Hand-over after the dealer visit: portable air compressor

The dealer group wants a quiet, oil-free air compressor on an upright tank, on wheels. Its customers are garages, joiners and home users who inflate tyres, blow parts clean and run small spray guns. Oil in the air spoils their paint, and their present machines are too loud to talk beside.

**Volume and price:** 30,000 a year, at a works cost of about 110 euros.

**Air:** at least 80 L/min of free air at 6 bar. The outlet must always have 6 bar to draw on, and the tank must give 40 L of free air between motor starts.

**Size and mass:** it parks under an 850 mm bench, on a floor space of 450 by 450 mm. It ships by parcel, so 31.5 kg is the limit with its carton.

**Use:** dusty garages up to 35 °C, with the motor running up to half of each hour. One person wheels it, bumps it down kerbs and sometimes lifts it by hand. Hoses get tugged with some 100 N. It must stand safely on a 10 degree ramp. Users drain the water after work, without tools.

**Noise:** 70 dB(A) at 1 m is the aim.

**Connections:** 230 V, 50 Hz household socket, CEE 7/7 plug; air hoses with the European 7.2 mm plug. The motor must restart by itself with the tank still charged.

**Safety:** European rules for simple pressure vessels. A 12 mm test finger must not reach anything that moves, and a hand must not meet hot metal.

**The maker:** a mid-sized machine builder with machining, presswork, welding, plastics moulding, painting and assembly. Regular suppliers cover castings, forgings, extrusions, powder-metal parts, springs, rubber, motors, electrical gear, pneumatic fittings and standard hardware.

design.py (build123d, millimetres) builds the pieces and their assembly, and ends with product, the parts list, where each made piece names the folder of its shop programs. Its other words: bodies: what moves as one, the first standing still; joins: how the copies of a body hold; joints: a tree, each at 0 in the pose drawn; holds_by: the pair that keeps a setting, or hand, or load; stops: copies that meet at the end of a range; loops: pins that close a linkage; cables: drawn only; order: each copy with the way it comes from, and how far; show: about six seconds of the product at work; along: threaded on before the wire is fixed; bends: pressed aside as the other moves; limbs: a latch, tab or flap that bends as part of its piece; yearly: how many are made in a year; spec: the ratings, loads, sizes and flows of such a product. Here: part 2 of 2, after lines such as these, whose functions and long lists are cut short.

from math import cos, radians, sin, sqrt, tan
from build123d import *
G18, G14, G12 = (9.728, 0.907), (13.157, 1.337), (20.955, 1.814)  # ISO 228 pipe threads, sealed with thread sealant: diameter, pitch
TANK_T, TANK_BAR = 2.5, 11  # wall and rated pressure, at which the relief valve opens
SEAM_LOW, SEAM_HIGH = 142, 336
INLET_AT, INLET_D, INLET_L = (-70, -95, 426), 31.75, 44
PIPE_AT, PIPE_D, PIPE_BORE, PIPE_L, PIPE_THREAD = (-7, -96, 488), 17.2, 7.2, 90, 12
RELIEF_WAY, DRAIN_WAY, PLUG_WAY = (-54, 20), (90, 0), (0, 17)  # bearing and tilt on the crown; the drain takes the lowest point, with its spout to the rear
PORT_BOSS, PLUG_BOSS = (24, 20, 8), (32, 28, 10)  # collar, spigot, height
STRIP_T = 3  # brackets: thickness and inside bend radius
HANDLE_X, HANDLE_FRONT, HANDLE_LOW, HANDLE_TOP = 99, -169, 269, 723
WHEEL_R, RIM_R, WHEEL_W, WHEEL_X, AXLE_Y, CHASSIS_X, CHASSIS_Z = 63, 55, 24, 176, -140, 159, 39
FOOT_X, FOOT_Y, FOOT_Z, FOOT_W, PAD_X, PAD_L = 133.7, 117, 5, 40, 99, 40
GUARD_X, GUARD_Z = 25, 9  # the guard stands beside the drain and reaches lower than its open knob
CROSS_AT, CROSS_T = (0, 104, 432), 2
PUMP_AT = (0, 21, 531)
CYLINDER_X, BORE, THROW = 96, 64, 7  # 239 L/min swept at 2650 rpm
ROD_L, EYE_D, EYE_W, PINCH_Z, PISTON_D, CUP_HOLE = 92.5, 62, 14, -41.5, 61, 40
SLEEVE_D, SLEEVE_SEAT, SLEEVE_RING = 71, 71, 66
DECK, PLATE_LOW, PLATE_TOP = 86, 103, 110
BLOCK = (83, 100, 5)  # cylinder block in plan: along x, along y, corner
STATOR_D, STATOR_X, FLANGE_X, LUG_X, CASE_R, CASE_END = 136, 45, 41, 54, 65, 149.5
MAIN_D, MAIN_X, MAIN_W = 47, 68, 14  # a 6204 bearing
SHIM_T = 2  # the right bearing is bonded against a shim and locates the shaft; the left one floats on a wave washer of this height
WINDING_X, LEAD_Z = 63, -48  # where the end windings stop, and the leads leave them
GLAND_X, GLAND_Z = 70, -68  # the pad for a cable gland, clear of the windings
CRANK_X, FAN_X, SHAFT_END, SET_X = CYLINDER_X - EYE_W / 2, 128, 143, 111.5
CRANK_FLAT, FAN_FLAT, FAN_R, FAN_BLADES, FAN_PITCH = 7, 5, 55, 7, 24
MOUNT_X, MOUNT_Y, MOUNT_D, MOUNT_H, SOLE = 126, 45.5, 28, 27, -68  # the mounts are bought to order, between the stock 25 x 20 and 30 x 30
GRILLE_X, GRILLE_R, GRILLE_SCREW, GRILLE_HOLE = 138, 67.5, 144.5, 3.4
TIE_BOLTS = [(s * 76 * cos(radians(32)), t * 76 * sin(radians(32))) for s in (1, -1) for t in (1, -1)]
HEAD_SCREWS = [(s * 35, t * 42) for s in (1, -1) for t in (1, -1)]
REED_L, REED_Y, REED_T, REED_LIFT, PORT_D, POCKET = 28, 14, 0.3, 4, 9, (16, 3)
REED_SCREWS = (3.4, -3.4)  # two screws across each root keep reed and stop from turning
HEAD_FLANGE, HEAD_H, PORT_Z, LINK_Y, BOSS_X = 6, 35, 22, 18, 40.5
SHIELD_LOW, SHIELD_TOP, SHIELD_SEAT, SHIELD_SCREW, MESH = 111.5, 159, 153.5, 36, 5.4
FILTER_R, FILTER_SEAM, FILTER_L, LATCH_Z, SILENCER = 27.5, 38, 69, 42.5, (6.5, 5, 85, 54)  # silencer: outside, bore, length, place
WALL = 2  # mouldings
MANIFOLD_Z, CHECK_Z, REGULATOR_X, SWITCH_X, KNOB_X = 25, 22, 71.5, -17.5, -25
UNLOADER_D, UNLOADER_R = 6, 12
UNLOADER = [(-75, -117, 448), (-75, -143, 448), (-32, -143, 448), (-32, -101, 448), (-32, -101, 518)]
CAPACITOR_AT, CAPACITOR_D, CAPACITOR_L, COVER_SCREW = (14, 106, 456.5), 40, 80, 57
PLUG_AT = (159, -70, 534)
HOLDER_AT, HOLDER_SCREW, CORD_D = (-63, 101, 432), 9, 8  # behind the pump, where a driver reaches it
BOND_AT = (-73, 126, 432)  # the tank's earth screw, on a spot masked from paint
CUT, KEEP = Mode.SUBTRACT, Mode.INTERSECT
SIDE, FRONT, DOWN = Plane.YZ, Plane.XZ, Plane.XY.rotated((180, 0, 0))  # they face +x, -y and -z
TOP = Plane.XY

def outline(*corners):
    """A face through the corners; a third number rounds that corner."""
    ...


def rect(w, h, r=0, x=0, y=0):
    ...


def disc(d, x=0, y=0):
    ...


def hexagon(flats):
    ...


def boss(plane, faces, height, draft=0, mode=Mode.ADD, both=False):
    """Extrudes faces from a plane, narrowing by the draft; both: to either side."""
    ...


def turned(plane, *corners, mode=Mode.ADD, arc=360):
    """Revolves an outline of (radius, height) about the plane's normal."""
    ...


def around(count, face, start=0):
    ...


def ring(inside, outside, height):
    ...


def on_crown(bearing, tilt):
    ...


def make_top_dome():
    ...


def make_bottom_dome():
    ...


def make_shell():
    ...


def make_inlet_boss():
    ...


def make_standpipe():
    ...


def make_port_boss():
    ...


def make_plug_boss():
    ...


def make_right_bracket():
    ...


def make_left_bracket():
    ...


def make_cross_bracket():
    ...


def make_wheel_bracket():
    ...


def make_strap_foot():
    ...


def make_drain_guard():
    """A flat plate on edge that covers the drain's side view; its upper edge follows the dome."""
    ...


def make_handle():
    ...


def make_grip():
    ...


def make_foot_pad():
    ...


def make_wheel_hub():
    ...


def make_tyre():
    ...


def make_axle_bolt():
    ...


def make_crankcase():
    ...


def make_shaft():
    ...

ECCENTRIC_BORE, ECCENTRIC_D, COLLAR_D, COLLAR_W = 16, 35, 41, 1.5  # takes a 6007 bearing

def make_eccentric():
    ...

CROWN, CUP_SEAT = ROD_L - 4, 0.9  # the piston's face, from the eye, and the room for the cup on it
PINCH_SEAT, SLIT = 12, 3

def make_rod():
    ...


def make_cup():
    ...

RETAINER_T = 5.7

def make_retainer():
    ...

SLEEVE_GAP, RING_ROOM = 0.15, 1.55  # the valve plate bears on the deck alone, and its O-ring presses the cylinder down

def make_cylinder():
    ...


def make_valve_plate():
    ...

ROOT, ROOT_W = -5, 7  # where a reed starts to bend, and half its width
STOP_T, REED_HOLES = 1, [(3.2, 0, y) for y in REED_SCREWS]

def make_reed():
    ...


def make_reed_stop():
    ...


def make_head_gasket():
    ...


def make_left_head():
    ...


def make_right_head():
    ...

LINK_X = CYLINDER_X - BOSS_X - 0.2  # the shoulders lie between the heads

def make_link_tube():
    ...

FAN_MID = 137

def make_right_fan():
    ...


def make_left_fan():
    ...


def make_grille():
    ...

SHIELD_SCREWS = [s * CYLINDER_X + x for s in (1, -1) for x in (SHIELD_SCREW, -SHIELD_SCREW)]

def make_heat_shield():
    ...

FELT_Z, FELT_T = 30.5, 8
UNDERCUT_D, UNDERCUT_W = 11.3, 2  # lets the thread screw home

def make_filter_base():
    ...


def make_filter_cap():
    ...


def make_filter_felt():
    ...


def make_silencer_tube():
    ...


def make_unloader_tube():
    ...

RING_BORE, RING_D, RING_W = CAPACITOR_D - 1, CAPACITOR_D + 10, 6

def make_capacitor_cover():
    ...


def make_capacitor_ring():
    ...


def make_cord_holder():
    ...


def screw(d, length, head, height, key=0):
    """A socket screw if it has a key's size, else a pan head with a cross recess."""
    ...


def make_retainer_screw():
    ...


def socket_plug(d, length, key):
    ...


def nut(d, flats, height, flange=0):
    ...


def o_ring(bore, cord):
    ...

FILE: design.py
def make_stator():
    with BuildPart() as part:
        boss(SIDE, disc(STATOR_D), STATOR_X, both=True)
        boss(SIDE, around(4, rect(4, 36, x=STATOR_D / 2 + 0.2)) + around(4, rect(3, 6, x=STATOR_D / 2), 45), FLANGE_X - 1, mode=CUT, both=True)
        turned(SIDE, (38, -WINDING_X, 6), (57, -WINDING_X, 6), (57, WINDING_X, 6), (38, WINDING_X, 6))  # windings
        boss(SIDE, rect(16, 7, 3, y=LEAD_Z + 3.5), GLAND_X + 4, both=True)  # the leads' insulated joints
        boss(SIDE, disc(66), STATOR_X, mode=CUT, both=True)
    return part.part


def make_main_inner_ring():
    with BuildPart() as part:
        turned(TOP, (10, 0), (14.3, 0), (14.3, 5), (16, 5), (16, 9), (14.3, 9), (14.3, MAIN_W), (10, MAIN_W))
    return part.part


def make_main_outer_ring():
    with BuildPart() as part:
        turned(TOP, (14.4, 0), (MAIN_D / 2, 0), (MAIN_D / 2, MAIN_W), (14.4, MAIN_W), (14.4, 9.05), (16.1, 9.05), (16.1, 4.95), (14.4, 4.95))
    return part.part


def make_wave_washer():
    wave = (SHIM_T - 0.6) / 2
    with BuildPart() as part:
        rims = [Edge.make_spline([(d / 2 * cos(radians(a)), d / 2 * sin(radians(a)), wave + wave * cos(radians(3 * a))) for a in range(0, 360, 10)], periodic=True) for d in (39.2, 46.6)]
        extrude(Face.make_surface_from_curves(*rims), amount=0.6, dir=(0, 0, 1))
    return part.part


def make_rotor():
    with BuildPart() as part:
        turned(SIDE, (12.5, -STATOR_X), (20, -STATOR_X), (20, -55), (31, -55), (32.6, -STATOR_X), (32.6, STATOR_X), (31, 55), (20, 55), (20, STATOR_X), (12.5, STATOR_X))
    return part.part


def make_mount_stud():
    with BuildPart() as part:
        turned(TOP, (0, -10), (3, -10), (3, 0), (MOUNT_D / 2, 0), (MOUNT_D / 2, 2), (0, 2))
    return part.part


def make_mount_rubber():
    with BuildPart() as part:
        boss(TOP.offset(2), disc(MOUNT_D), MOUNT_H - 4)
    return part.part


def make_check_valve():
    with BuildPart() as part:
        run, side = Pos(0, 0, CHECK_Z) * SIDE.location, Pos(-5, 0, CHECK_Z) * FRONT.location
        turned(TOP, (0, -13), (G12[0] / 2, -13), (G12[0] / 2, 0), (12, 0), (12, 4), (9, 6), (9, CHECK_Z), (0, CHECK_Z))
        turned(run, (0, -27), (G14[0] / 2, -27), (G14[0] / 2, -16), (9, -16), (11, -10), (11, 10), (12, 10), (12, 13), (0, 13))
        boss(run * Pos(0, 0, 13), hexagon(18), 5)
        boss(side, disc(G18[0]), 20)
        boss(side * Pos(0, 0, 19), hexagon(11), 9)  # compression nut
        boss(side * Pos(0, 0, 22), disc(UNLOADER_D), 6, mode=CUT)
        boss(side, disc(4), 22, mode=CUT)
        boss(run * Pos(0, 0, -27), disc(8), 31, mode=CUT)
        boss(TOP.offset(-13), disc(8), 13 + CHECK_Z, mode=CUT)
    return part.part


ELBOW_L = 31  # leaves a spanner room between the hose's nut and the heat shield


def make_elbow():
    with BuildPart() as part:
        boss(SIDE.offset(-9), rect(18, 18, 3), 18)
        turned(SIDE, (0, 9), (8, 9), (8, ELBOW_L), (G14[0] / 2, ELBOW_L), (G14[0] / 2, ELBOW_L + 9), (0, ELBOW_L + 9))
        boss(DOWN, disc(G14[0]), 21)
        boss(SIDE.offset(-4), disc(8), ELBOW_L + 13, mode=CUT)
        boss(DOWN, disc(8), 21, mode=CUT)
    return part.part


def make_hose_end():
    """Swivel nut and crimped ferrule; the nipple seats on z = 0."""
    with BuildPart() as part:
        boss(TOP.offset(-9), hexagon(17), 13)
        turned(TOP, (0, 4), (7, 4), (7, 9), (9, 9), (9, 14), (8.3, 15), (8.3, 20), (9, 21), (9, 31, 1), (7.5, 31), (7.5, 26), (0, 26))
        boss(DOWN, disc(G14[0]), 9, mode=CUT)
        boss(TOP, disc(8), 31, mode=CUT)
    return part.part


PUMP = Pos(PUMP_AT)
ELBOW = PUMP * Pos(-CYLINDER_X - BOSS_X - ELBOW_L, LINK_Y, PLATE_TOP + PORT_Z) * Rot(-35, 0, 0)
HOSE_ENDS = [Pos(INLET_AT) * Pos(-27, 0, CHECK_Z) * Rot(0, -90, 0), ELBOW * Pos(0, 0, -21) * Rot(180, 0, 0)]


def make_hose():
    a, b = [Plane(end * Pos(0, 0, 26)) for end in HOSE_ENDS]
    with BuildPart() as part:
        with BuildLine() as path:
            Line(a.origin, start := a.origin + a.z_dir * 5)
            Bezier(start, a.origin + a.z_dir * 41, (-180, -52, 452), (-186, -56, 542), b.origin + b.z_dir * 63, end := b.origin + b.z_dir * 5)  # R35 at least
            Line(end, b.origin)
        with BuildSketch(a):
            Circle(7.5)
            Circle(4, mode=CUT)
        sweep(path=path.line)
    return part.part


def make_switch_base():
    """Four-way base with the unloader valve; it screws on the standpipe at z = 0."""
    with BuildPart() as part:
        run, cross = Pos(0, 0, MANIFOLD_Z) * SIDE.location, Pos(0, 0, MANIFOLD_Z) * FRONT.location
        boss(TOP, hexagon(19), 14)
        turned(TOP, (0, 14), (9, 14), (12, 18), (12, 34), (20, 38), (0, 38))
        boss(run, hexagon(19), 18)
        boss(cross, hexagon(19), 18, both=True)
        boss(TOP.offset(38), rect(76, 46, 4, SWITCH_X), 3)
        unloader = Pos(Vector(UNLOADER[-1]) - Vector(PIPE_AT)) * Pos(0, 0, -6)
        boss(unloader, hexagon(11), 14)
        boss(unloader, disc(UNLOADER_D), 6, mode=CUT)
        boss(TOP.offset(30), [disc(14, *p) for p in GLANDS], 8)
        boss(TOP.offset(30), disc(CORD_D, *GLANDS[0]), 6, mode=CUT)
        for plane, d in ((TOP, G14[0]), (run * Pos(0, 0, 7), G14[0]), (cross * Pos(0, 0, 7), G18[0]), (cross * Pos(0, 0, -20), G14[0])):
            boss(plane, disc(d), 13, mode=CUT)
        boss(TOP, disc(8), MANIFOLD_Z + 4, mode=CUT)
        boss(run, disc(8), 8, mode=CUT)
        boss(cross, disc(6), 8, mode=CUT, both=True)
    return part.part


GLANDS = [(-45, 13), (-29, 13)]


def make_switch_cover():
    with BuildPart() as part:
        boss(TOP.offset(55), rect(80, 50, 5, SWITCH_X), 72, 1.8)
        fillet(part.edges().group_by(Axis.Z)[-1], 2.5)
        boss(TOP.offset(41), rect(83, 53, 5, SWITCH_X), 14)
        boss(TOP.offset(127), [disc(27, KNOB_X + 25), rect(12, 26, 2, KNOB_X - 18)], 0.6)
        boss(TOP.offset(115), disc(14.2, KNOB_X), 13, mode=CUT)
        boss(TOP.offset(125), disc(9, KNOB_X + 20, -4), 3, mode=CUT)  # the cover's screw in its well
        add(Pos(KNOB_X + 20, -4, 125) * screw(3.5, 4, 7, 2.2))
        boss(TOP.offset(127), rect(3, 20, 1, KNOB_X + 30), 1.6)
    return part.part


def make_switch_knob():
    with BuildPart() as part:
        turned(Pos(KNOB_X, 0, 115), (0, 0), (7, 0), (7, 17), (9, 17), (9, 24), (11.5, 24), (11.5, 28, 1), (0, 28))
        boss(Pos(KNOB_X, 0, 139), around(32, disc(1, 11.7)), 4, mode=CUT)  # knurled rim
    return part.part


def make_nipple():
    with BuildPart() as part:
        boss(SIDE, disc(G14[0]), (REGULATOR_X - 37) / 2 + 10, both=True)
        boss(SIDE, hexagon(15), (REGULATOR_X - 37) / 2, both=True)
        boss(SIDE, disc(8), 40, mode=CUT, both=True)
    return part.part


def make_regulator():
    with BuildPart() as part:
        boss(SIDE, disc(21), 19, both=True)
        turned(FRONT, (0, -15), (13, -15, 3), (13, 11), (18, 13), (18, 17), (6, 17), (6, 30), (0, 30))
        boss(TOP, disc(15), 19)
        for x in (-19, 8):
            boss(SIDE.offset(x), disc(G14[0]), 11, mode=CUT)
        boss(TOP.offset(9), disc(G18[0]), 10, mode=CUT)
        boss(SIDE, disc(8), 10, mode=CUT, both=True)
        boss(TOP, disc(4), 10, mode=CUT)
    return part.part


def make_regulator_knob():
    with BuildPart() as part:
        turned(FRONT, (6.1, 17.3), (21.5, 17.3), (21.5, 21), (20, 21), (17, 46, 2), (0, 46), (0, 30), (6.1, 30))
        for k in range(20):
            turned(FRONT.rotated((0, 18 * k, 0)), (19, 21), (21.5, 21), (18.5, 44), (16, 44), arc=8)
    return part.part


def make_coupler():
    """For the European 7.2 mm plug; G1/4 male."""
    with BuildPart() as part:
        turned(SIDE, (0, -9), (G14[0] / 2, -9), (G14[0] / 2, 0), (10, 0), (10, 13), (11.5, 13), (11.5, 24), (9.5, 24), (9.5, 51), (11, 51), (11, 54, 1), (0, 54))
        boss(SIDE.offset(2), hexagon(21), 10)
        turned(SIDE, (0, -9), (3.6, -9), (3.6, 34), (6.1, 36), (6.1, 54), (0, 54), mode=CUT)
    return part.part


def make_coupler_sleeve():
    with BuildPart() as part:
        turned(SIDE, (9.6, 29), (12.5, 29, 0.8), (12.5, 51, 0.8), (9.6, 51))
        for x in range(33, 47, 2):
            turned(SIDE, (12, x), (13, x - 0.7), (13, x + 0.7), mode=CUT)
    return part.part


def gauge_case(stem, thread):
    with BuildPart() as part:
        turned(TOP, (0, 0), (20.5, 0, 2), (20.5, 15), (21.5, 15), (21.5, 24, 0.8), (20, 24), (20, 22), (19, 22), (19, 19), (0, 19))
        boss(stem, rect(12, 12), thread)
        boss(stem, disc(G18[0]), thread + 8)
    return part.part


def make_dial():
    with BuildPart() as part:
        boss(TOP.offset(19), disc(37.8), 0.5)
        boss(TOP.offset(19.3), [Rot(0, 0, -45 + 270 * k / 16) * rect(2 + 2 * (k % 4 == 0), 0.5, x=15.5) for k in range(17)], 0.2, mode=CUT)  # 0 to 16 bar
    return part.part


def make_pointer():
    with BuildPart() as part:
        boss(TOP.offset(19.6), [disc(4), Rot(0, 0, 225) * outline((-5, -1), (15, -0.2), (15, 0.2), (-5, 1))], 0.5)
    return part.part


def make_relief_valve():
    with BuildPart() as part:
        turned(TOP, (0, -9), (G14[0] / 2, -9), (G14[0] / 2, 0), (7.5, 0), (7.5, 33), (6, 33), (6, 34), (7.7, 34), (7.7, 42, 1), (2, 42), (2, 40), (0, 40))
        boss(TOP, hexagon(16), 5)
        boss(TOP.offset(34), around(24, disc(1, 7.8)), 7, mode=CUT)  # knurled test nut
        for plane in (SIDE, FRONT):
            boss(plane, disc(5, y=9), 8, mode=CUT, both=True)
    return part.part


def make_drain_valve():
    with BuildPart() as part:
        turned(TOP, (0, -9), (G14[0] / 2, -9), (G14[0] / 2, 0), (6.5, 0), (6.5, 21), (0, 21))
        boss(TOP, hexagon(15), 6)
        boss(SIDE.offset(-16), disc(7, y=17), 16)  # spout
        boss(SIDE.offset(-16), disc(4, y=17), 11, mode=CUT)
        boss(TOP.offset(15), disc(6), 6, mode=CUT)
    return part.part


def make_drain_screw():
    with BuildPart() as part:
        turned(TOP, (0, 15), (3, 15), (3, 22), (7, 22), (7, 29, 1), (0, 29))
        boss(TOP.offset(22), around(20, disc(1, 7.1)), 7, mode=CUT)
    return part.part


def make_capacitor():
    with BuildPart() as part:
        turned(SIDE, (0, -CAPACITOR_L / 2), (CAPACITOR_D / 2, -CAPACITOR_L / 2, 1), (CAPACITOR_D / 2, CAPACITOR_L / 2, 1), (0, CAPACITOR_L / 2))
    return part.part


def make_mains_plug():
    """Angled CEE 7/7 plug, pins up."""
    with BuildPart() as part:
        boss(DOWN, disc(36.8), 17.5)
        boss(DOWN, [rect(8, 9, x=x) for x in (19.2, -19.2)] + [rect(5.4, 5, y=y) for y in (18.4, -18.4)] + [disc(5.2, 10)], 15, mode=CUT)
        boss(DOWN.offset(17.5), outline((-24, -9, 3), (10, -19, 8), (19, 0, 20), (10, 19, 8), (-24, 9, 3)), 20, 5)
        for z in (25, 28, 31):  # grip ribs
            boss(DOWN.offset(z), outline((-14, -12), (2, -16.7), (2, 16.7), (-14, 12)), 1.2)
        tail = Pos(-20, 0, -30) * Rot(0, -90, 0)
        boss(tail, disc(CORD_D + 2), 24)
        for k in range(4):
            boss(tail * Pos(0, 0, 6 + 5 * k), disc(14 - 0.7 * k), 3)
        boss(tail * Pos(0, 0, 16), disc(CORD_D), 8, mode=CUT)
    return part.part


def make_cord():
    gland, tail = Vector(PIPE_AT) + (*GLANDS[0], 36), Vector(PLUG_AT) + (-36, 0, -30)
    x, y, z = HOLDER_AT[0], HOLDER_AT[1], HOLDER_AT[2] + CORD_D / 2 - 0.3
    way = [gland, (gland.X, gland.Y, 490), (gland.X, -25, 450), (gland.X, 40, 440), (x, y - 31, z), (x, 146, z), (78, 146, 450), (78, 70, 450), (88, 40, 450), (88, -35, 450), (88, tail.Y, tail.Z), tail]
    with BuildPart() as part:
        with BuildLine() as path:
            FilletPolyline(*way, radius=14)
        with BuildSketch(Plane(gland, z_dir=(0, 0, -1))):
            Circle(CORD_D / 2)
        sweep(path=path.line)
    return part.part


def make_plug_pins():
    with BuildPart() as part:
        for y in (9.5, -9.5):
            turned(Pos(0, y), (0, 0), (2.4, 0), (2.4, 19, 1.8), (0, 19))
    return part.part


LUG_T, LUG_MOUTH = 0.75, (17, 0, 2.2)


def make_earth_lug():
    with BuildPart() as part:
        boss(TOP, [disc(8), rect(9, 2.8, x=4.5)], LUG_T)
        boss(SIDE.offset(7), disc(4.3, y=LUG_MOUTH[2]), LUG_MOUTH[0] - 7)
        boss(TOP, disc(4.3), LUG_T, mode=CUT)
    return part.part


def make_clinch_nut():
    with BuildPart() as part:
        turned(TOP, (2, -0.9), (2.7, -0.9), (2.7, 0), (3.95, 0), (3.95, 2), (2, 2))
    return part.part


def make_cable_gland():
    with BuildPart() as part:
        turned(TOP, (3.5, -8), (6, -8), (6, 5.5), (8.4, 5.5), (8.4, 22, 4), (3.5, 22))
        boss(TOP, hexagon(15), 3.5)
        boss(TOP, disc(7), 3.5, mode=CUT)
    return part.part


# ---------------------------------------------------------------- assembly
ALONG, FLIP = Rot(0, 90, 0), Rot(180, 0, 0)
TOP_DOME, BOTTOM_DOME = Pos(0, 0, SEAM_HIGH), Pos(0, 0, SEAM_LOW) * FLIP
SUNK = Pos(0, 0, -0.18)  # a collar rests on the edge of its hole
RELIEF, DRAIN = TOP_DOME * on_crown(*RELIEF_WAY) * SUNK, BOTTOM_DOME * on_crown(*DRAIN_WAY) * SUNK
PLUG = BOTTOM_DOME * on_crown(*PLUG_WAY) * SUNK * SUNK
SHELF_Z = PUMP_AT[2] + SOLE - MOUNT_H
MOUNTS = [Pos(x, PUMP_AT[1] + y, SHELF_Z) for x in (MOUNT_X, -MOUNT_X) for y in (-MOUNT_Y, MOUNT_Y)]
AXLES = [Pos(0, AXLE_Y, WHEEL_R) * Rot(0, 0, a) * ALONG for a in (0, 180)]
CASES = [PUMP, PUMP * Rot(0, 0, 180)]
CRANKS = [PUMP, PUMP * Rot(0, 180, 0)]  # half a turn apart
BLOCKS = [PUMP * Pos(s * CYLINDER_X, 0, 0) for s in (1, -1)]
RODS = [block * Pos(0, 0, s * THROW) for block, s in zip(BLOCKS, (1, -1))]
HEADS = [block * Pos(0, 0, PLATE_TOP) for block in BLOCKS]
INLETS = [block * Pos(REED_L / 2, -REED_Y, PLATE_LOW + POCKET[1]) * FLIP for block in BLOCKS]
OUTLETS = [head * Pos(REED_L / 2, REED_Y, 0) for head in HEADS]
LINKS = [PUMP * Pos(0, y, PLATE_TOP + PORT_Z) for y in (-LINK_Y, LINK_Y)]
FILTERS = [head * Pos(0, 1 - BLOCK[1] / 2, PORT_Z) * Rot(90, 0, 0) for head in HEADS]
SWITCH = Pos(PIPE_AT)
REGULATOR = SWITCH * Pos(REGULATOR_X, 0, MANIFOLD_Z)
GAUGES = [SWITCH * Pos(0, -49, MANIFOLD_Z - 7), REGULATOR * Pos(0, 0, 26)]
COVER = Pos(*CAPACITOR_AT[:2], CROSS_AT[2])
MAINS_PLUG = Pos(PLUG_AT)
EARTHS = [case * Pos(MOUNT_X, 0, SOLE) * Rot(0, 180, 0) for case in CASES]
BOND = Pos(BOND_AT) * Rot(0, 0, -135)

if __name__ == "__main__":
    crankcase, grille, eccentric, rod, plate = make_crankcase(), make_grille(), make_eccentric(), make_rod(), make_valve_plate()
    hub, tyre, pad, port_boss, axle_bolt = make_wheel_hub(), make_tyre(), make_foot_pad(), make_port_boss(), make_axle_bolt()
    cup, retainer, cylinder, reed, stop, gasket, link = make_cup(), make_retainer(), make_cylinder(), make_reed(), make_reed_stop(), make_head_gasket(), make_link_tube()
    base, cap, felt, silencer, dial, pointer = make_filter_base(), make_filter_cap(), make_filter_felt(), make_silencer_tube(), make_dial(), make_pointer()

    assembly = Compound(children=[
        Pos(0, 0, SEAM_LOW) * make_shell(),  # Shell
        TOP_DOME * make_top_dome(),  # Top dome
        BOTTOM_DOME * make_bottom_dome(),  # Bottom dome
        Pos(INLET_AT) * make_inlet_boss(),  # Inlet boss
        SWITCH * make_standpipe(),  # Standpipe
        *[p * port_boss for p in (RELIEF, DRAIN)],  # Port boss
        PLUG * make_plug_boss(),  # Plug boss
        Pos(MOUNT_X, PUMP_AT[1], SHELF_Z - STRIP_T) * make_right_bracket(),  # Right bracket
        Pos(-MOUNT_X, PUMP_AT[1], SHELF_Z) * Rot(0, 180, 0) * make_left_bracket(),  # Left bracket
        Pos(CROSS_AT) * Pos(0, 0, -CROSS_T) * make_cross_bracket(),  # Cross bracket
        Pos(0, AXLE_Y, CHASSIS_Z) * make_wheel_bracket(),  # Wheel bracket
        Pos(0, FOOT_Y, FOOT_Z) * make_strap_foot(),  # Strap foot
        Pos(GUARD_X, 0, 0) * make_drain_guard(),  # Drain guard
        Pos() * make_handle(),  # Handle
        Pos(0, HANDLE_FRONT, HANDLE_TOP) * make_grip(),  # Grip
        *[Pos(x, FOOT_Y, 0) * pad for x in (PAD_X, -PAD_X)],  # Foot pad
        *[p * Pos(0, 0, WHEEL_X) * Rot(0, 0, 10) * hub for p in AXLES],  # Wheel hub
        *[p * Pos(0, 0, WHEEL_X) * Rot(0, 0, 4.5) * tyre for p in AXLES],  # Tyre
        *[p * Pos(0, 0, CHASSIS_X) * axle_bolt for p in AXLES],  # Axle bolt
        *[p * Pos(0, 0, CHASSIS_X - 5) * ring(10.5, 20, 2) for p in AXLES],  # Axle washer
        *[p * Pos(0, 0, CHASSIS_X - 7.2) * ring(10.2, 18.1, 2.2) for p in AXLES],  # Spring washer
        *[p * Pos(0, 0, CHASSIS_X - 7.2) * FLIP * nut(10, 16, 8.4) for p in AXLES],  # Axle nut
        *[p * make_mount_stud() for m in MOUNTS for p in (m, m * Pos(0, 0, MOUNT_H) * FLIP)],  # Mount stud
        *[p * make_mount_rubber() for p in MOUNTS],  # Mount rubber
        *[p * Pos(0, 0, -STRIP_T) * FLIP * nut(6, 10, 6, 14.2) for p in MOUNTS],  # Mount nut
        *[p * crankcase for p in CASES],  # Crankcase
        PUMP * make_stator(),  # Stator
        PUMP * make_rotor(),  # Rotor
        PUMP * make_shaft(),  # Shaft
        *[p * ALONG * Pos(0, 0, MAIN_X) * make_main_inner_ring() for p in CASES],  # Main inner ring
        *[p * ALONG * Pos(0, 0, MAIN_X) * make_main_outer_ring() for p in CASES],  # Main outer ring
        CASES[0] * ALONG * Pos(0, 0, MAIN_X + MAIN_W) * ring(37, MAIN_D, SHIM_T),  # Shim
        CASES[1] * ALONG * Pos(0, 0, MAIN_X + MAIN_W) * make_wave_washer(),  # Wave washer
        *[PUMP * Pos(-LUG_X, y, z) * Rot(0, -90, 0) * screw(5, 120, 8.5, 5, 4) for y, z in TIE_BOLTS],  # Tie bolt
        *[PUMP * Pos(LUG_X, y, z) * ALONG * nut(5, 8, 6.2) for y, z in TIE_BOLTS],  # Tie nut
        *[p * eccentric for p in CRANKS],  # Eccentric
        *[p * Pos(SET_X, -CRANK_FLAT - 12, 0) * Rot(90, 0, 0) * socket_plug(6, 12, 3) for p in CRANKS],  # Set screw
        *[p * ALONG * Pos(0, 0, -EYE_W / 2) * ring(ECCENTRIC_D, 43, EYE_W) for p in RODS],  # Rod inner ring
        *[p * ALONG * Pos(0, 0, -EYE_W / 2) * ring(43.2, EYE_D, EYE_W) for p in RODS],  # Rod outer ring
        *[p * rod for p in RODS],  # Rod
        *[p * Pos(0, -PINCH_SEAT, PINCH_Z) * Rot(90, 0, 0) * screw(4, 20, 7, 4, 3) for p in RODS],  # Pinch screw
        *[p * Pos(0, 0, CROWN) * cup for p in RODS],  # Cup
        *[p * Pos(0, 0, CROWN + CUP_SEAT) * retainer for p in RODS],  # Retainer
        *[p * Pos(0, 0, CROWN + CUP_SEAT + RETAINER_T) * make_retainer_screw() for p in RODS],  # Retainer screw
        *[p * Pos(0, 0, SLEEVE_SEAT) * cylinder for p in BLOCKS],  # Cylinder
        *[p * Pos(0, 0, PLATE_LOW - RING_ROOM / 2) * o_ring(SLEEVE_RING, 2) for p in BLOCKS],  # Cylinder O-ring
        *[p * plate for p in BLOCKS],  # Valve plate
        *[p * reed for p in INLETS + OUTLETS],  # Reed
        *[p * Pos(0, 0, REED_T) * stop for p in INLETS + OUTLETS],  # Reed stop
        *[p * Pos(0, y, REED_T + STOP_T) * screw(3, 6, 5.7, 1.65, 2) for p in INLETS for y in REED_SCREWS],  # Inlet reed screw
        *[p * Pos(0, y, REED_T + STOP_T) * screw(3, 6, 5.7, 1.65, 2) for p in OUTLETS for y in REED_SCREWS],  # Outlet reed screw
        *[p * Pos(0, 0, -0.25) * gasket for p in HEADS],  # Head gasket
        HEADS[0] * make_right_head(),  # Right head
        HEADS[1] * make_left_head(),  # Left head
        *[p * link for p in LINKS],  # Link tube
        *[p * Pos(s * (LINK_X + 5), 0, 0) * ALONG * o_ring(11.5, 1.5) for p in LINKS for s in (1, -1)],  # Link O-ring
        *[p * Pos(x, y, HEAD_FLANGE) * screw(6, 45, 10, 6, 5) for p in HEADS for x, y in HEAD_SCREWS],  # Head screw
        CRANKS[0] * Pos(FAN_MID, 0, 0) * ALONG * make_right_fan(),  # Right fan
        CRANKS[1] * Pos(FAN_MID, 0, 0) * ALONG * make_left_fan(),  # Left fan
        *[p * Pos(SHAFT_END + 2.5, 0, 0) * ALONG * ring(5.1, 9.2, 1.2) for p in CRANKS],  # Fan lock washer
        *[p * Pos(SHAFT_END + 3.7, 0, 0) * ALONG * screw(5, 12, 9.5, 3.7) for p in CRANKS],  # Fan screw
        *[p * grille for p in CASES],  # Grille
        *[p * Pos(GRILLE_SCREW, s * GRILLE_R, 0) * Rot(-90 * s, 0, 0) * screw(3, 6, 5.6, 2.4) for p in CASES for s in (-1, 1)],  # Grille screw
        PUMP * make_heat_shield(),  # Heat shield
        *[PUMP * Pos(x, 0, SHIELD_SEAT + WALL) * screw(4, 10, 8, 3.1) for x in SHIELD_SCREWS],  # Shield screw
        *[p * base for p in FILTERS],  # Filter base
        *[p * Pos(0, 0, FELT_Z) * felt for p in FILTERS],  # Filter felt
        *[p * cap for p in FILTERS],  # Filter cap
        *[p * Pos(0, -18, SILENCER[3]) * Rot(90, 0, 0) * silencer for p in FILTERS],  # Silencer tube
        ELBOW * make_elbow(),  # Elbow
        Pos() * make_hose(),  # Hose
        *[p * make_hose_end() for p in HOSE_ENDS],  # Hose end
        Pos(INLET_AT) * make_check_valve(),  # Check valve
        Pos() * make_unloader_tube(),  # Unloader tube
        SWITCH * make_switch_base(),  # Switch base
        SWITCH * make_switch_cover(),  # Switch cover
        SWITCH * make_switch_knob(),  # Switch knob
        SWITCH * Pos(0, 18, MANIFOLD_Z) * Rot(-90, 0, 0) * socket_plug(G14[0], 10, 7),  # Port plug
        SWITCH * Pos((REGULATOR_X - 1) / 2, 0, MANIFOLD_Z) * make_nipple(),  # Nipple
        REGULATOR * make_regulator(),  # Regulator
        REGULATOR * make_regulator_knob(),  # Regulator knob
        REGULATOR * Pos(19, 0, 0) * make_coupler(),  # Coupler
        REGULATOR * Pos(19, 0, 0) * make_coupler_sleeve(),  # Coupler sleeve
        GAUGES[0] * gauge_case(Pos(0, 18, 7) * Rot(-90, 0, 0), 13),  # Tank gauge
        GAUGES[1] * gauge_case(DOWN, 7),  # Outlet gauge
        GAUGES[0] * dial,  # Tank dial
        GAUGES[1] * dial,  # Outlet dial
        GAUGES[0] * pointer,  # Tank pointer
        GAUGES[1] * pointer,  # Outlet pointer
        RELIEF * Pos(0, 0, PORT_BOSS[2]) * make_relief_valve(),  # Relief valve
        DRAIN * Pos(0, 0, PORT_BOSS[2]) * make_drain_valve(),  # Drain valve
        DRAIN * Pos(0, 0, PORT_BOSS[2]) * make_drain_screw(),  # Drain screw
        PLUG * Pos(0, 0, PLUG_BOSS[2]) * socket_plug(G12[0], 10, 10),  # Tank plug
        Pos(CAPACITOR_AT) * make_capacitor(),  # Capacitor
        *[Pos(CAPACITOR_AT) * Pos(x - RING_W / 2, 0, 0) * ALONG * make_capacitor_ring() for x in (28, -28)],  # Capacitor ring
        COVER * make_capacitor_cover(),  # Capacitor cover
        *[COVER * Pos(x, 0, 2.5) * screw(4.8, 9.5, 9.1, 4) for x in (COVER_SCREW, -COVER_SCREW)],  # Cover screw
        Pos(HOLDER_AT) * make_cord_holder(),  # Cord holder
        *[Pos(HOLDER_AT) * Pos(x, 0, 4) * screw(3.9, 16, 7.4, 3.2) for x in (HOLDER_SCREW, -HOLDER_SCREW)],  # Holder screw
        *[p * make_earth_lug() for p in (*EARTHS, BOND)],  # Earth lug
        *[p * Pos(0, 0, LUG_T) * ring(4.1, 7.6, 0.9) for p in (*EARTHS, BOND)],  # Earth washer
        *[p * Pos(0, 0, LUG_T + 0.9) * screw(4, 8, 8, 3.1) for p in (*EARTHS, BOND)],  # Earth screw
        BOND * Pos(0, 0, -CROSS_T) * FLIP * make_clinch_nut(),  # Clinch nut
        *[p * Pos(GLAND_X, 0, GLAND_Z) * FLIP * make_cable_gland() for p in CASES],  # Cable gland
        MAINS_PLUG * make_mains_plug(),  # Mains plug
        MAINS_PLUG * make_plug_pins(),  # Plug pins
        Pos() * make_cord(),  # Cord
    ])


# ---------------------------------------------------------------- product
def thread(size, start, end, male=True):
    d, pitch = size
    return {"male": male, "d": d, "pitch": pitch, "from": list(start), "to": list(end)}


def along_z(size, z0, z1, male=True):
    return thread(size, (0, 0, z0), (0, 0, z1), male)


def along_x(size, x0, x1, male=True, y=0, z=0):
    return thread(size, (x0, y, z), (x1, y, z), male)


def made(material, finish, *names, **more):
    return {name: {"folder": name.lower().replace(" ", "_"), "material": material, "finish": finish, **more} for name in names}


def unit(bought, material, finish, grams, *threads, **more):
    return {"bought": bought, "material": material, "finish": finish, "grams": grams, "threads": list(threads), **more}


def each(name, *numbers):
    return [f"{name}-{n}" for n in numbers]


def put(copies, way=None, travel=60, **more):
    return {"put": copies if isinstance(copies, list) else [copies], **({"from": list(way), "travel": travel} if way else {}), **more}


def group(name, steps, way, travel=60, **more):
    return [{"group": name, "steps": steps}, put("@" + name, way, travel, **more)]


def at(place, *point):
    return list((place * Pos(*point)).position)


def way(place, *direction):
    return list((place * Pos(*direction)).position - place.position)


X, Y, Z, BACK_X, BACK_Y, BACK_Z = (1, 0, 0), (0, 1, 0), (0, 0, 1), (-1, 0, 0), (0, -1, 0), (0, 0, -1)
ENDS = ((1, X, "Right"), (2, BACK_X, "Left"))
PAINT, BLACK, EARTH_WIRE = "#b9231c paint", "#45484d plastic", "green and yellow rubber"
SWITCH_UNIT = "compressor pressure switch 8 to 10 bar, two poles, 230 V 16 A, four-way G1/4 base, unloader valve, earth terminal and cord grips"
REGULATOR_UNIT, COUPLER_UNIT = "air pressure regulator G1/4, 0 to 10 bar", "air quick coupler 7.2 mm, G1/4 male, self-sealing"
MOUNT_UNIT, HOSE_UNIT = "rubber buffer mount 28 x 27 M6, two studs 10 mm, 40 Shore A", "steel-braided air hose DN8, bend radius 30, 2 x G1/4 swivel nut, 20 bar, 200 C"
DRAIN_UNIT, PLUG_UNIT = "drain cock G1/4 with knurled screw", "angled mains plug CEE 7/7, 16 A, with cord 3 x 1.5 mm2"
GAUGE_UNITS = {"Tank": "air gauge 43 mm, 16 bar, G1/8 side stem", "Outlet": "air gauge 43 mm, 16 bar, G1/8 rear stem"}
MOTOR_UNIT = "frameless two-pole induction motor 230 V 1000 W, stator 136 x 90 with taped aluminium windings, silicone leads and 150 C thermal cut-out, cage rotor with bore 25"
ROD_BEARING = "ball bearing 6007-2RS, 35 x 62 x 14"
PORT_THREAD = thread(G14, (0, -49, PORT_Z), (0, -41, PORT_Z), False)

pieces = {
    **made("mild steel S235", PAINT, "Right bracket", "Left bracket", "Cross bracket", "Wheel bracket", "Strap foot", "Drain guard", "Handle", "Inlet boss", "Standpipe", "Port boss", "Plug boss"),
    **made("mild steel S235", PAINT, "Shell", "Top dome", "Bottom dome"),  # ordered as its certified vessel grade P235S
    **made("aluminium A380", "aluminium", "Crankcase", "Rod", "Retainer", "Valve plate"),
    **made("aluminium A380", "aluminium", "Left head", "Right head", threads=[PORT_THREAD]),
    **made("aluminium 6061-T6", "aluminium", "Link tube"),
    **made("aluminium 6061-T6", "dark grey anodised aluminium", "Cylinder"),
    **made("steel C45", "steel", "Shaft"),
    **made("sintered steel", "steel", "Eccentric"),
    **made("cold-heading steel C10C", "zinc steel", "Axle bolt"),
    **made("stainless spring steel 301", "stainless steel", "Reed", flexible=True),
    **made("stainless spring steel 301", "stainless steel", "Reed stop"),
    **made("copper", "copper", "Unloader tube"),
    **made("silicone", "#c8502d rubber", "Head gasket"),
    **made("PA6-GF30", BLACK, "Heat shield", "Grille", "Right fan", "Left fan", "Cord holder"),
    **made("PP", BLACK, "Filter cap"),
    **made("PA6-GF30", BLACK, "Filter base", threads=[along_z(G14, -9, -UNDERCUT_W)]),
    **made("PP", "#a9adb2 plastic", "Wheel hub"),
    **made("TPU", "#3a3c40 rubber", "Silencer tube"),
    **made("ABS V0", BLACK, "Capacitor cover"),
    **made("TPE", "#3a3c40 rubber", "Tyre"),
    **made("rubber EPDM", "#3a3c40 rubber", "Grip", "Foot pad", "Capacitor ring"),
    **made("felt", "white felt", "Filter felt"),
    # The 6204 bearings are sealed, greased for life and C3; each bearing is two rings
    **{name: {"bought": size} for name, size in {
        "Axle washer": "ISO7089 M10", "Axle nut": "ISO4032 M10", "Main inner ring": "BEARING 6204", "Main outer ring": "BEARING 6204",
        "Tie bolt": "ISO4762 M5x120", "Tie nut": "ISO7040 M5", "Set screw": "ISO4026 M6x12", "Pinch screw": "ISO4762 M4x20",
        "Retainer screw": "ISO10642 M6x16", "Inlet reed screw": "ISO7380 M3x6", "Outlet reed screw": "ISO7380 M3x6", "Head screw": "ISO4762 M6x45",
        "Fan screw": "ISO7045 M5x12", "Grille screw": "ISO7045 M3x6", "Shield screw": "ISO7045 M4x10", "Earth screw": "ISO7045 M4x8",
        "Cover screw": "TAPPING 4.8x9.5", "Holder screw": "TAPPING 3.9x16", "Clinch nut": "CLINCH M4", "Cable gland": "GLAND M12"}.items()},
    "Cylinder O-ring": {"bought": "ORING 66x2", "material": "rubber FKM"},
    "Link O-ring": {"bought": "ORING 11.5x1.5", "material": "rubber FKM"},
    "Cup": unit("piston cup seal 64 x 40 x 1 for oil-free compressors, hot-formed bronze-filled PTFE", "PTFE", "#6b5a48 plastic", 9, flexible=True),
    "Shim": unit("shim ring 37 x 47 x 2, steel, DIN 988", "steel", "steel", 10),
    "Wave washer": unit("wave spring washer for bearing 6204, 46.6 x 39.2 x 0.6, 90 N", "spring steel", "bright steel", 2.3, flexible=True),
    "Spring washer": unit("spring lock washer M10, DIN 127 B, 10.2 x 18.1 x 2.2", "zinc steel", "zinc steel", 2.6),
    "Fan lock washer": unit("spring lock washer M5, DIN 127 B, 5.1 x 9.2 x 1.2", "zinc steel", "zinc steel", 0.4),
    "Mount stud": unit(MOUNT_UNIT, "zinc steel", "zinc steel", 12, along_z((6, 1), 0, -10)),
    "Mount rubber": unit(MOUNT_UNIT, "rubber NR", "black rubber", 16),
    "Mount nut": unit("serrated flange nut M6, class 8, zinc plated, DIN 6923", "steel", "zinc steel", 3.8, along_z((6, 1), 0, 6, False)),
    "Stator": unit(MOTOR_UNIT, "steel", "steel", 5900),
    "Rotor": unit(MOTOR_UNIT, "steel", "steel", 1800),
    "Rod inner ring": unit(ROD_BEARING, "bearing steel 100Cr6", "steel", 50),
    "Rod outer ring": unit(ROD_BEARING, "bearing steel 100Cr6", "steel", 100),
    "Elbow": unit("long brass elbow 2 x G1/4 male", "brass", "brass", 75, along_x(G14, ELBOW_L, ELBOW_L + 9), along_z(G14, -12, -21)),
    "Hose": unit(HOSE_UNIT, "rubber FKM", "stainless steel", 60),
    "Hose end": unit(HOSE_UNIT, "brass", "nickel", 45, along_z(G14, -9, 0, False)),
    "Check valve": unit("compressor check valve G1/2 x G1/4, with 6 mm compression port", "brass", "brass", 150, along_z(G12, 0, -13), along_x(G14, -27, -18, z=CHECK_Z)),
    "Switch base": unit(SWITCH_UNIT, "zinc", "zinc steel", 200, along_z(G14, 0, 13, False), along_x(G14, 7, 18, False, z=MANIFOLD_Z),
                        thread(G18, (0, -7, MANIFOLD_Z), (0, -18, MANIFOLD_Z), False), thread(G14, (0, 7, MANIFOLD_Z), (0, 18, MANIFOLD_Z), False)),
    "Switch cover": unit(SWITCH_UNIT, "PA6 V0", BLACK, 180),
    "Switch knob": unit(SWITCH_UNIT, "PA6 V0", "#d0281e plastic", 6),
    "Port plug": unit("taper screw plug DIN906 R1/4, steel, hexagon socket 7", "mild steel S235", "zinc steel", 8, along_z(G14, 0, -10)),
    "Tank plug": unit("taper screw plug DIN906 R1/2, steel, hexagon socket 10", "mild steel S235", "zinc steel", 21, along_z(G12, 0, -10)),
    "Nipple": unit("hexagon double nipple G1/4 x 55", "brass", "brass", 55, along_x(G14, 17.25, 27.25), along_x(G14, -17.25, -27.25)),
    "Regulator": unit(REGULATOR_UNIT, "zinc", "zinc steel", 130, along_x(G14, -19, -8, False), along_x(G14, 8, 19, False), along_z(G18, 9, 19, False)),
    "Regulator knob": unit(REGULATOR_UNIT, "ABS", BLACK, 15),
    "Coupler": unit(COUPLER_UNIT, "brass", "brass", 75, along_x(G14, -9, 0)),
    "Coupler sleeve": unit(COUPLER_UNIT, "brass", "brass", 25),
    "Tank gauge": unit(GAUGE_UNITS["Tank"], "steel", "black paint", 70, thread(G18, (0, 31, 7), (0, 39, 7))),
    "Outlet gauge": unit(GAUGE_UNITS["Outlet"], "steel", "black paint", 70, along_z(G18, -7, -15)),

    **{f"{n} dial": unit(u, "aluminium", "white paint", 1.5) for n, u in GAUGE_UNITS.items()},
    **{f"{n} pointer": unit(u, "aluminium", "black paint", 0.15) for n, u in GAUGE_UNITS.items()},

    "Relief valve": unit(f"safety relief valve G1/4, {TANK_BAR} bar", "brass", "brass", 50, along_z(G14, 0, -9)),
    "Drain valve": unit(DRAIN_UNIT, "brass", "brass", 25, along_z(G14, 0, -9), along_z((6, 1), 15, 21, False)),
    "Drain screw": unit(DRAIN_UNIT, "brass", "brass", 10, along_z((6, 1), 15, 22)),
    "Capacitor": unit("motor run capacitor 25 uF 450 V, 40 x 80, with leads", "PP", "white plastic", 120),
    "Earth lug": unit("insulated ring lug for an M4 screw and 1.5 mm2, 21 long", "copper", "tin", 0.64),
    "Earth washer": unit("spring lock washer M4, DIN 127 B, 4.1 x 7.6 x 0.9", "zinc steel", "zinc steel", 0.2),
    "Mains plug": unit(PLUG_UNIT, "PVC", BLACK, 40),
    "Cord": unit(PLUG_UNIT, "rubber CR", "black rubber", 90),
    "Plug pins": unit(PLUG_UNIT, "brass", "nickel", 7),
}


def crank_steps(n, out, side):
    """One end of the pump, from the rod to the valve plate."""
    # The pinch screw is tightened to 1.6 Nm and no more: the eye is a thin casting
    rod = [put(f"Eccentric-{n}"), put([f"Rod inner ring-{n}", f"Rod outer ring-{n}"], [-c for c in out]), put(f"Rod-{n}", [-c for c in out]), put(f"Pinch screw-{n}", BACK_Y)]
    valves = [put(f"Valve plate-{n}")]
    for name, k, face in (("Inlet", n, BACK_Z), ("Outlet", n + 2, Z)):
        valves += [put(f"Reed-{k}", face), put(f"Reed stop-{k}", face), put(each(f"{name} reed screw", 2 * n - 1, 2 * n), face)]
    return [*group(f"rod {n}", rod, out, 90),
            *[put(f"{name}-{n}", Z) for name in ("Cup", "Retainer", "Retainer screw", "Cylinder", "Cylinder O-ring")], *group(f"valves {n}", valves, Z),
            put(f"Set screw-{n}", BACK_Y, 70),  # only now: the eccentric slides on the shaft until the cylinder has centred the piston
            put(f"{side} fan-1", out), put(f"Fan lock washer-{n}", out), put(f"Fan screw-{n}", out), put(f"Grille-{n}", out)]


def filter_steps(n):
    cap = [put(f"Filter cap-{n}"), put(f"Silencer tube-{n}", BACK_Z, 20)]
    return [put(f"Filter base-{n}", BACK_Y), put(f"Filter felt-{n}", BACK_Y), *group(f"cap {n}", cap, BACK_Y)]


def wheel_steps(n, out, side):
    inward = [-c for c in out]
    return [*group(f"wheel {n}", [put(f"Wheel hub-{n}"), put(f"Tyre-{n}", out, 40)], out), put(f"Axle bolt-{n}", out, 70),
            *[put(f"{name}-{n}", inward, 30) for name in ("Axle washer", "Spring washer", "Axle nut")]]


def mount(n):
    return [*each("Mount stud", 2 * n - 1, 2 * n), f"Mount rubber-{n}"]


def gauge(name):
    return each(f"{name} gauge", 1) + each(f"{name} dial", 1) + each(f"{name} pointer", 1)


def bearing(n):
    return [f"Main inner ring-{n}", f"Main outer ring-{n}"]


pump_steps = [
    put("Crankcase-2"), put("Wave washer-1", X, 110),
    *group("motor", [put("Shaft-1"), put(["Stator-1", "Rotor-1"], X, 220), put(bearing(1), X, 80), put(bearing(2), BACK_X, 80)], X, 230),
    # The crankcases are pressed on with both decks lying on one flat plate, which lines them up
    # The tie nuts are tightened crosswise to 2 Nm and no more: the lugs overhang the stator
    *group("right case", [put("Crankcase-1"), put("Shim-1", BACK_X)], X, 110), put(each("Tie bolt", 1, 2, 3, 4), BACK_X, 125), put(each("Tie nut", 1, 2, 3, 4), X, 100),
    *[step for end in ENDS for step in crank_steps(*end)],
    put(each("Grille screw", 1, 4), BACK_Y, 20), put(each("Grille screw", 2, 3), Y, 20),
    *group("heads", [put("Left head-1"),
                     *[step for n in (1, 2) for step in group(f"link {n}", [put(f"Link tube-{n}"), put(f"Link O-ring-{2 * n - 1}", X, 15), put(f"Link O-ring-{2 * n}", BACK_X, 15)], X)],
                     put("Right head-1", X), put(each("Head gasket", 1, 2), BACK_Z)], Z),
    put(each("Head screw", *range(1, 9)), Z), put("Elbow-1", BACK_X), put("Heat shield-1", Z), put(each("Shield screw", 1, 2, 3, 4), Z),
    *[put(each(name, 1, 2), BACK_Z) for name in ("Cable gland", "Earth lug", "Earth washer", "Earth screw")], *[put(mount(n), BACK_Z) for n in (1, 2, 3, 4)]]

order = [
    put("Bottom dome-1"), put("Plug boss-1", way(PLUG, *Z)), put("Port boss-2", way(DRAIN, *Z)), put("Shell-1", Z),
    *group("top", [put("Top dome-1"), put("Inlet boss-1", Z), put("Standpipe-1", Z), put("Port boss-1", way(RELIEF, *Z))], Z),
    put(["Right bracket-1", "Left bracket-1"], Z, 90), *group("cross", [put("Cross bracket-1"), put("Clinch nut-1", BACK_Z)], Z, 90),
    put("Wheel bracket-1", BACK_Z, 90), put("Strap foot-1", BACK_Z, 110), put("Drain guard-1", BACK_Z, 90), put("Handle-1", Y, 350),
    put("Tank plug-1", way(PLUG, *Z), 30), put(["Drain valve-1", "Drain screw-1"], way(DRAIN, *Z), 20), put("Relief valve-1", way(RELIEF, *Z)), put("Check valve-1", Z),
    put("Unloader tube-1", BACK_Y), put(["Switch base-1", "Switch cover-1", "Switch knob-1"], Z, 20), put("Port plug-1", Y, 12),
    put(gauge("Tank"), BACK_Y), put("Nipple-1", X, 15), put(["Regulator-1", "Regulator knob-1"], X, 15), put(gauge("Outlet"), Z, 12), put(["Coupler-1", "Coupler sleeve-1"], X),
    # The switch needs room to turn, so the pump follows it; the filters would not pass the switch
    *group("pump", pump_steps, None, path=[[0, 0, 14], [400, 0, 0]]), put(each("Mount nut", 1, 2, 3, 4), BACK_Z, 9), *filter_steps(1), *filter_steps(2),
    # Hose and cord come with their ends on and are bent into place
    put("Hose end-1", BACK_X, 12), put("Hose end-2", way(HOSE_ENDS[1], *Z), 12), put("Hose-1", in_place="threaded"),
    put(["Cord-1", "Mains plug-1", "Plug pins-1"], in_place="threaded"), put("Cord holder-1", Z, 280), put(each("Holder screw", 1, 2), Z, 280),
    *group("capacitor", [put("Capacitor-1"), put("Capacitor ring-1", X), put("Capacitor ring-2", BACK_X), put("Capacitor cover-1", Z)], Y, 80),
    put(each("Cover screw", 1, 2), Z), *[put(f"{name}-3", Z) for name in ("Earth lug", "Earth washer", "Earth screw")],
    put("Grip-1", Z), put(each("Foot pad", 1, 2), BACK_Z), *[step for end in ENDS for step in wheel_steps(*end)]]

welds = [("Shell-1", "Top dome-1"), ("Shell-1", "Bottom dome-1"), ("Handle-1", "Shell-1"),
         *[(f"{name}-1", "Top dome-1") for name in ("Inlet boss", "Standpipe", "Port boss", "Right bracket", "Left bracket", "Cross bracket")],
         *[(copy, "Bottom dome-1") for copy in ("Port boss-2", "Plug boss-1", "Wheel bracket-1", "Strap foot-1", "Drain guard-1")]]
# The tie bolts clamp the stator too
pairs = [("Main inner ring-{}", "Shaft-1", "press"), ("Rod inner ring-{}", "Eccentric-{}", "press"),
         ("Rod-{}", "Rod outer ring-{}", "clamp"), ("Tyre-{}", "Wheel hub-{}", "overmould"), ("Filter cap-{}", "Filter base-{}", "snap"),
         ("Silencer tube-{}", "Filter cap-{}", "press"), ("Foot pad-{}", "Strap foot-1", "snap"), ("Capacitor ring-{}", "Capacitor-1", "press"),
         ("Stator-1", "Crankcase-{}", "press"), ("Hose-1", "Hose end-{}", "crimp")]
# Thread locker for 200 C; on the reed screws it also seals their holes through the valve plate
pairs += [(f"{name}-{{}}", other, "glue") for name, other in (("Retainer screw", "Rod-{}"), ("Pinch screw", "Rod-{}"), ("Set screw", "Eccentric-{}"), ("Fan screw", "Shaft-1"))]
locked = [pair for n, side in ((1, "Right"), (2, "Left")) for k in (2 * n - 1, 2 * n)
          for pair in ((f"Grille screw-{k}", f"Crankcase-{n}"), (f"Shield screw-{k}", f"{side} head-1"),
                       (f"Inlet reed screw-{k}", f"Valve plate-{n}"), (f"Outlet reed screw-{k}", f"Valve plate-{n}"))]


def lead_in(n):
    """Up through a crankcase's gland, past the windings, to the stator's insulated joints."""
    return [(at(CASES[n], GLAND_X, 0, z), Z) for z in (GLAND_Z - 22, GLAND_Z + 8, LEAD_Z)]


def cable(d, finish, *points):
    return {"d": d, "finish": finish, "through": [["frame", list(p), list(direction)] for p, direction in points]}


product = {
    "name": "Oil-free air compressor, 24 L upright tank", "yearly": 30000, "pieces": pieces,
    "bodies": {
        "frame": ["Shell-1"],
        "crank": ["Shaft-1", "Rotor-1", "Right fan-1", "Left fan-1", *[c for name in ("Main inner ring", "Eccentric", "Set screw", "Rod inner ring", "Fan lock washer", "Fan screw") for c in each(name, 1, 2)]],
        **{f"piston {n}": [f"{name}-{n}" for name in ("Rod", "Rod outer ring", "Pinch screw", "Cup", "Retainer", "Retainer screw")] for n in (1, 2)},
        **{f"wheel {n}": [f"Wheel hub-{n}", f"Tyre-{n}"] for n in (1, 2)},
        **{name.lower(): [name + "-1"] for name in ("Switch knob", "Regulator knob", "Coupler sleeve", "Drain screw", "Tank pointer", "Outlet pointer")}},
    "joins": [*[[a, b, "weld"] for a, b in welds], *[[a, b, "glue"] for a, b in locked], *[[a.format(n), b.format(n), how] for a, b, how in pairs for n in (1, 2)],
              ["Rotor-1", "Shaft-1", "press"], ["Main outer ring-1", "Crankcase-1", "glue"], ["Clinch nut-1", "Cross bracket-1", "press"], ["Grip-1", "Handle-1", "glue"],
              ["Unloader tube-1", "Check valve-1", "crimp"], ["Unloader tube-1", "Switch base-1", "crimp"]],  # compression nuts with olives
    "joints": [
        {"name": "motor", "type": "hinge", "on": "frame", "moves": "crank", "at": PUMP_AT, "axis": X},
        *[{"name": f"rod {n}", "type": "hinge", "on": "crank", "moves": f"piston {n}", "at": at(RODS[n - 1], 0, 0, 0), "axis": X} for n in (1, 2)],
        *[{"name": f"wheel {n}", "type": "hinge", "on": "frame", "moves": f"wheel {n}", "at": at(AXLES[n - 1], 0, 0, WHEEL_X), "axis": X} for n in (1, 2)],
        {"name": "switch", "type": "slide", "on": "frame", "moves": "switch knob", "at": at(SWITCH, KNOB_X, 0, 120), "axis": Z, "range": [0, 5], "holds_by": ["Switch knob-1", "Switch cover-1"]},
        {"name": "regulator", "type": "hinge", "on": "frame", "moves": "regulator knob", "at": at(REGULATOR, 0, -24, 0), "axis": Y, "range": [0, 1080], "holds_by": ["Regulator knob-1", "Regulator-1"]},
        {"name": "coupler", "type": "slide", "on": "frame", "moves": "coupler sleeve", "at": at(REGULATOR, 59, 0, 0), "axis": BACK_X, "range": [0, 5]},
        {"name": "drain", "type": "screw", "pitch": 1, "on": "frame", "moves": "drain screw", "at": at(DRAIN, 0, 0, 26), "axis": way(DRAIN, *Z), "range": [0, 720]},
        *[{"name": f"{name} pressure", "type": "hinge", "on": "frame", "moves": f"{name} pointer", "at": at(place, 0, 0, 20), "axis": BACK_Z, "range": [0, 270], "holds_by": "load"}
          for name, place in zip(("tank", "outlet"), GAUGES)]],
    "bends": [[f"Cup-{n}", f"Cylinder-{n}"] for n in (1, 2)],
    # There is no pin: the cup's lip guides the piston in the bore
    "loops": [{"between": ["frame", f"piston {n}"], "type": "slot", "at": at(RODS[n - 1], 0, 0, ROD_L), "axis": X, "along": Z} for n in (1, 2)],
    "cables": [
        cable(6.5, "black rubber", (at(SWITCH, *GLANDS[1], 30), BACK_Z), ((-37, -60, 474), (0, 1, -1.3)), ((-44, -28, 440), (-0.4, 1, -0.6)), ((-63, 3, 429), (-0.5, 1, 0)),
              *lead_in(1)),  # switched live and neutral to the windings
        cable(5, "black rubber", ((54, 100, 456), X), ((59, 93, 446), (-0.2, -1, -1.5)), ((54, 78, 435), BACK_Y), ((64, 40, 429), (0.3, -1, 0)),
              *lead_in(0)),  # both leads of the capacitor, in series with the auxiliary winding
        cable(2.8, EARTH_WIRE, (at(SWITCH * Pos(5, 0), *GLANDS[1], 30), BACK_Z), ((-28, -62, 478), (0.2, 1, -1)), ((-10, -8, 452), (1, 0.7, 0)),
              ((69, 4, 458), X), (at(EARTHS[0], *LUG_MOUTH), X)),  # earth, from the switch to the crankcase
        cable(2.8, EARTH_WIRE, (at(EARTHS[1], *LUG_MOUTH), X), ((-90, 45, 455), Y), ((-92, 92, 440), (0, 1, -0.3)), (at(BOND, *LUG_MOUTH), (1, 1, 0)))],  # and on across the mounts to the tank
    "limbs": [{"name": f"{name} reed {n}", "of": f"Reed-{first + n}", "box": [[-REED_L - 7, -8, -1], [ROOT, 8, 1]], "at": at(place, ROOT, 0, REED_T), "axis": way(place, *Y), "range": [0, REED_LIFT]}
              for name, first, places in (("inlet", 0, INLETS), ("outlet", 2, OUTLETS)) for n, place in enumerate(places, 1)],
    "stops": [{"joint": f"{name} reed {n}", "at": REED_LIFT, "between": [f"{name} reed {n}", f"Reed stop-{first + n}"]} for name, first in (("inlet", 0), ("outlet", 2)) for n in (1, 2)],
    "spec": {"volts": 230, "watts": 1000, "size": [380, None, 738], "grams": 25500, "loads": [{"in": "Shell-1", "bar": TANK_BAR}],
             "flows": [{"of": "air", "bar": 10, "in": at(FILTERS[0], 0, 0, 10), "out": [0, 0, SEAM_HIGH], "open": {"inlet reed 1": REED_LIFT, "outlet reed 1": REED_LIFT}, "shut": {"inlet reed 1": 0}},
                       {"of": "air", "bar": 10, "in": at(HEADS[0], 0, LINK_Y, PORT_Z), "out": [0, 0, SEAM_HIGH], "bore": 6},
                       {"of": "air", "bar": 10, "in": [0, 0, SEAM_HIGH], "out": at(REGULATOR, 45, 0, 0), "bore": 6}]},
    "order": order,
    "show": [{"move": {"switch": 5}, "seconds": 0.5},
             *[{"move": {"motor": angle, f"inlet reed {n}": REED_LIFT * lift, f"outlet reed {3 - n}": REED_LIFT * lift}, "seconds": 0.3, "steady": True}
               for angle, n, lift in ((90, 1, 1), (180, 1, 0), (270, 2, 1), (360, 2, 0))],
             {"move": {"motor": 2160, "tank pressure": 169}, "seconds": 3.2, "steady": True},
             {"move": {"regulator": 720, "outlet pressure": 105}, "seconds": 1.2}],
}
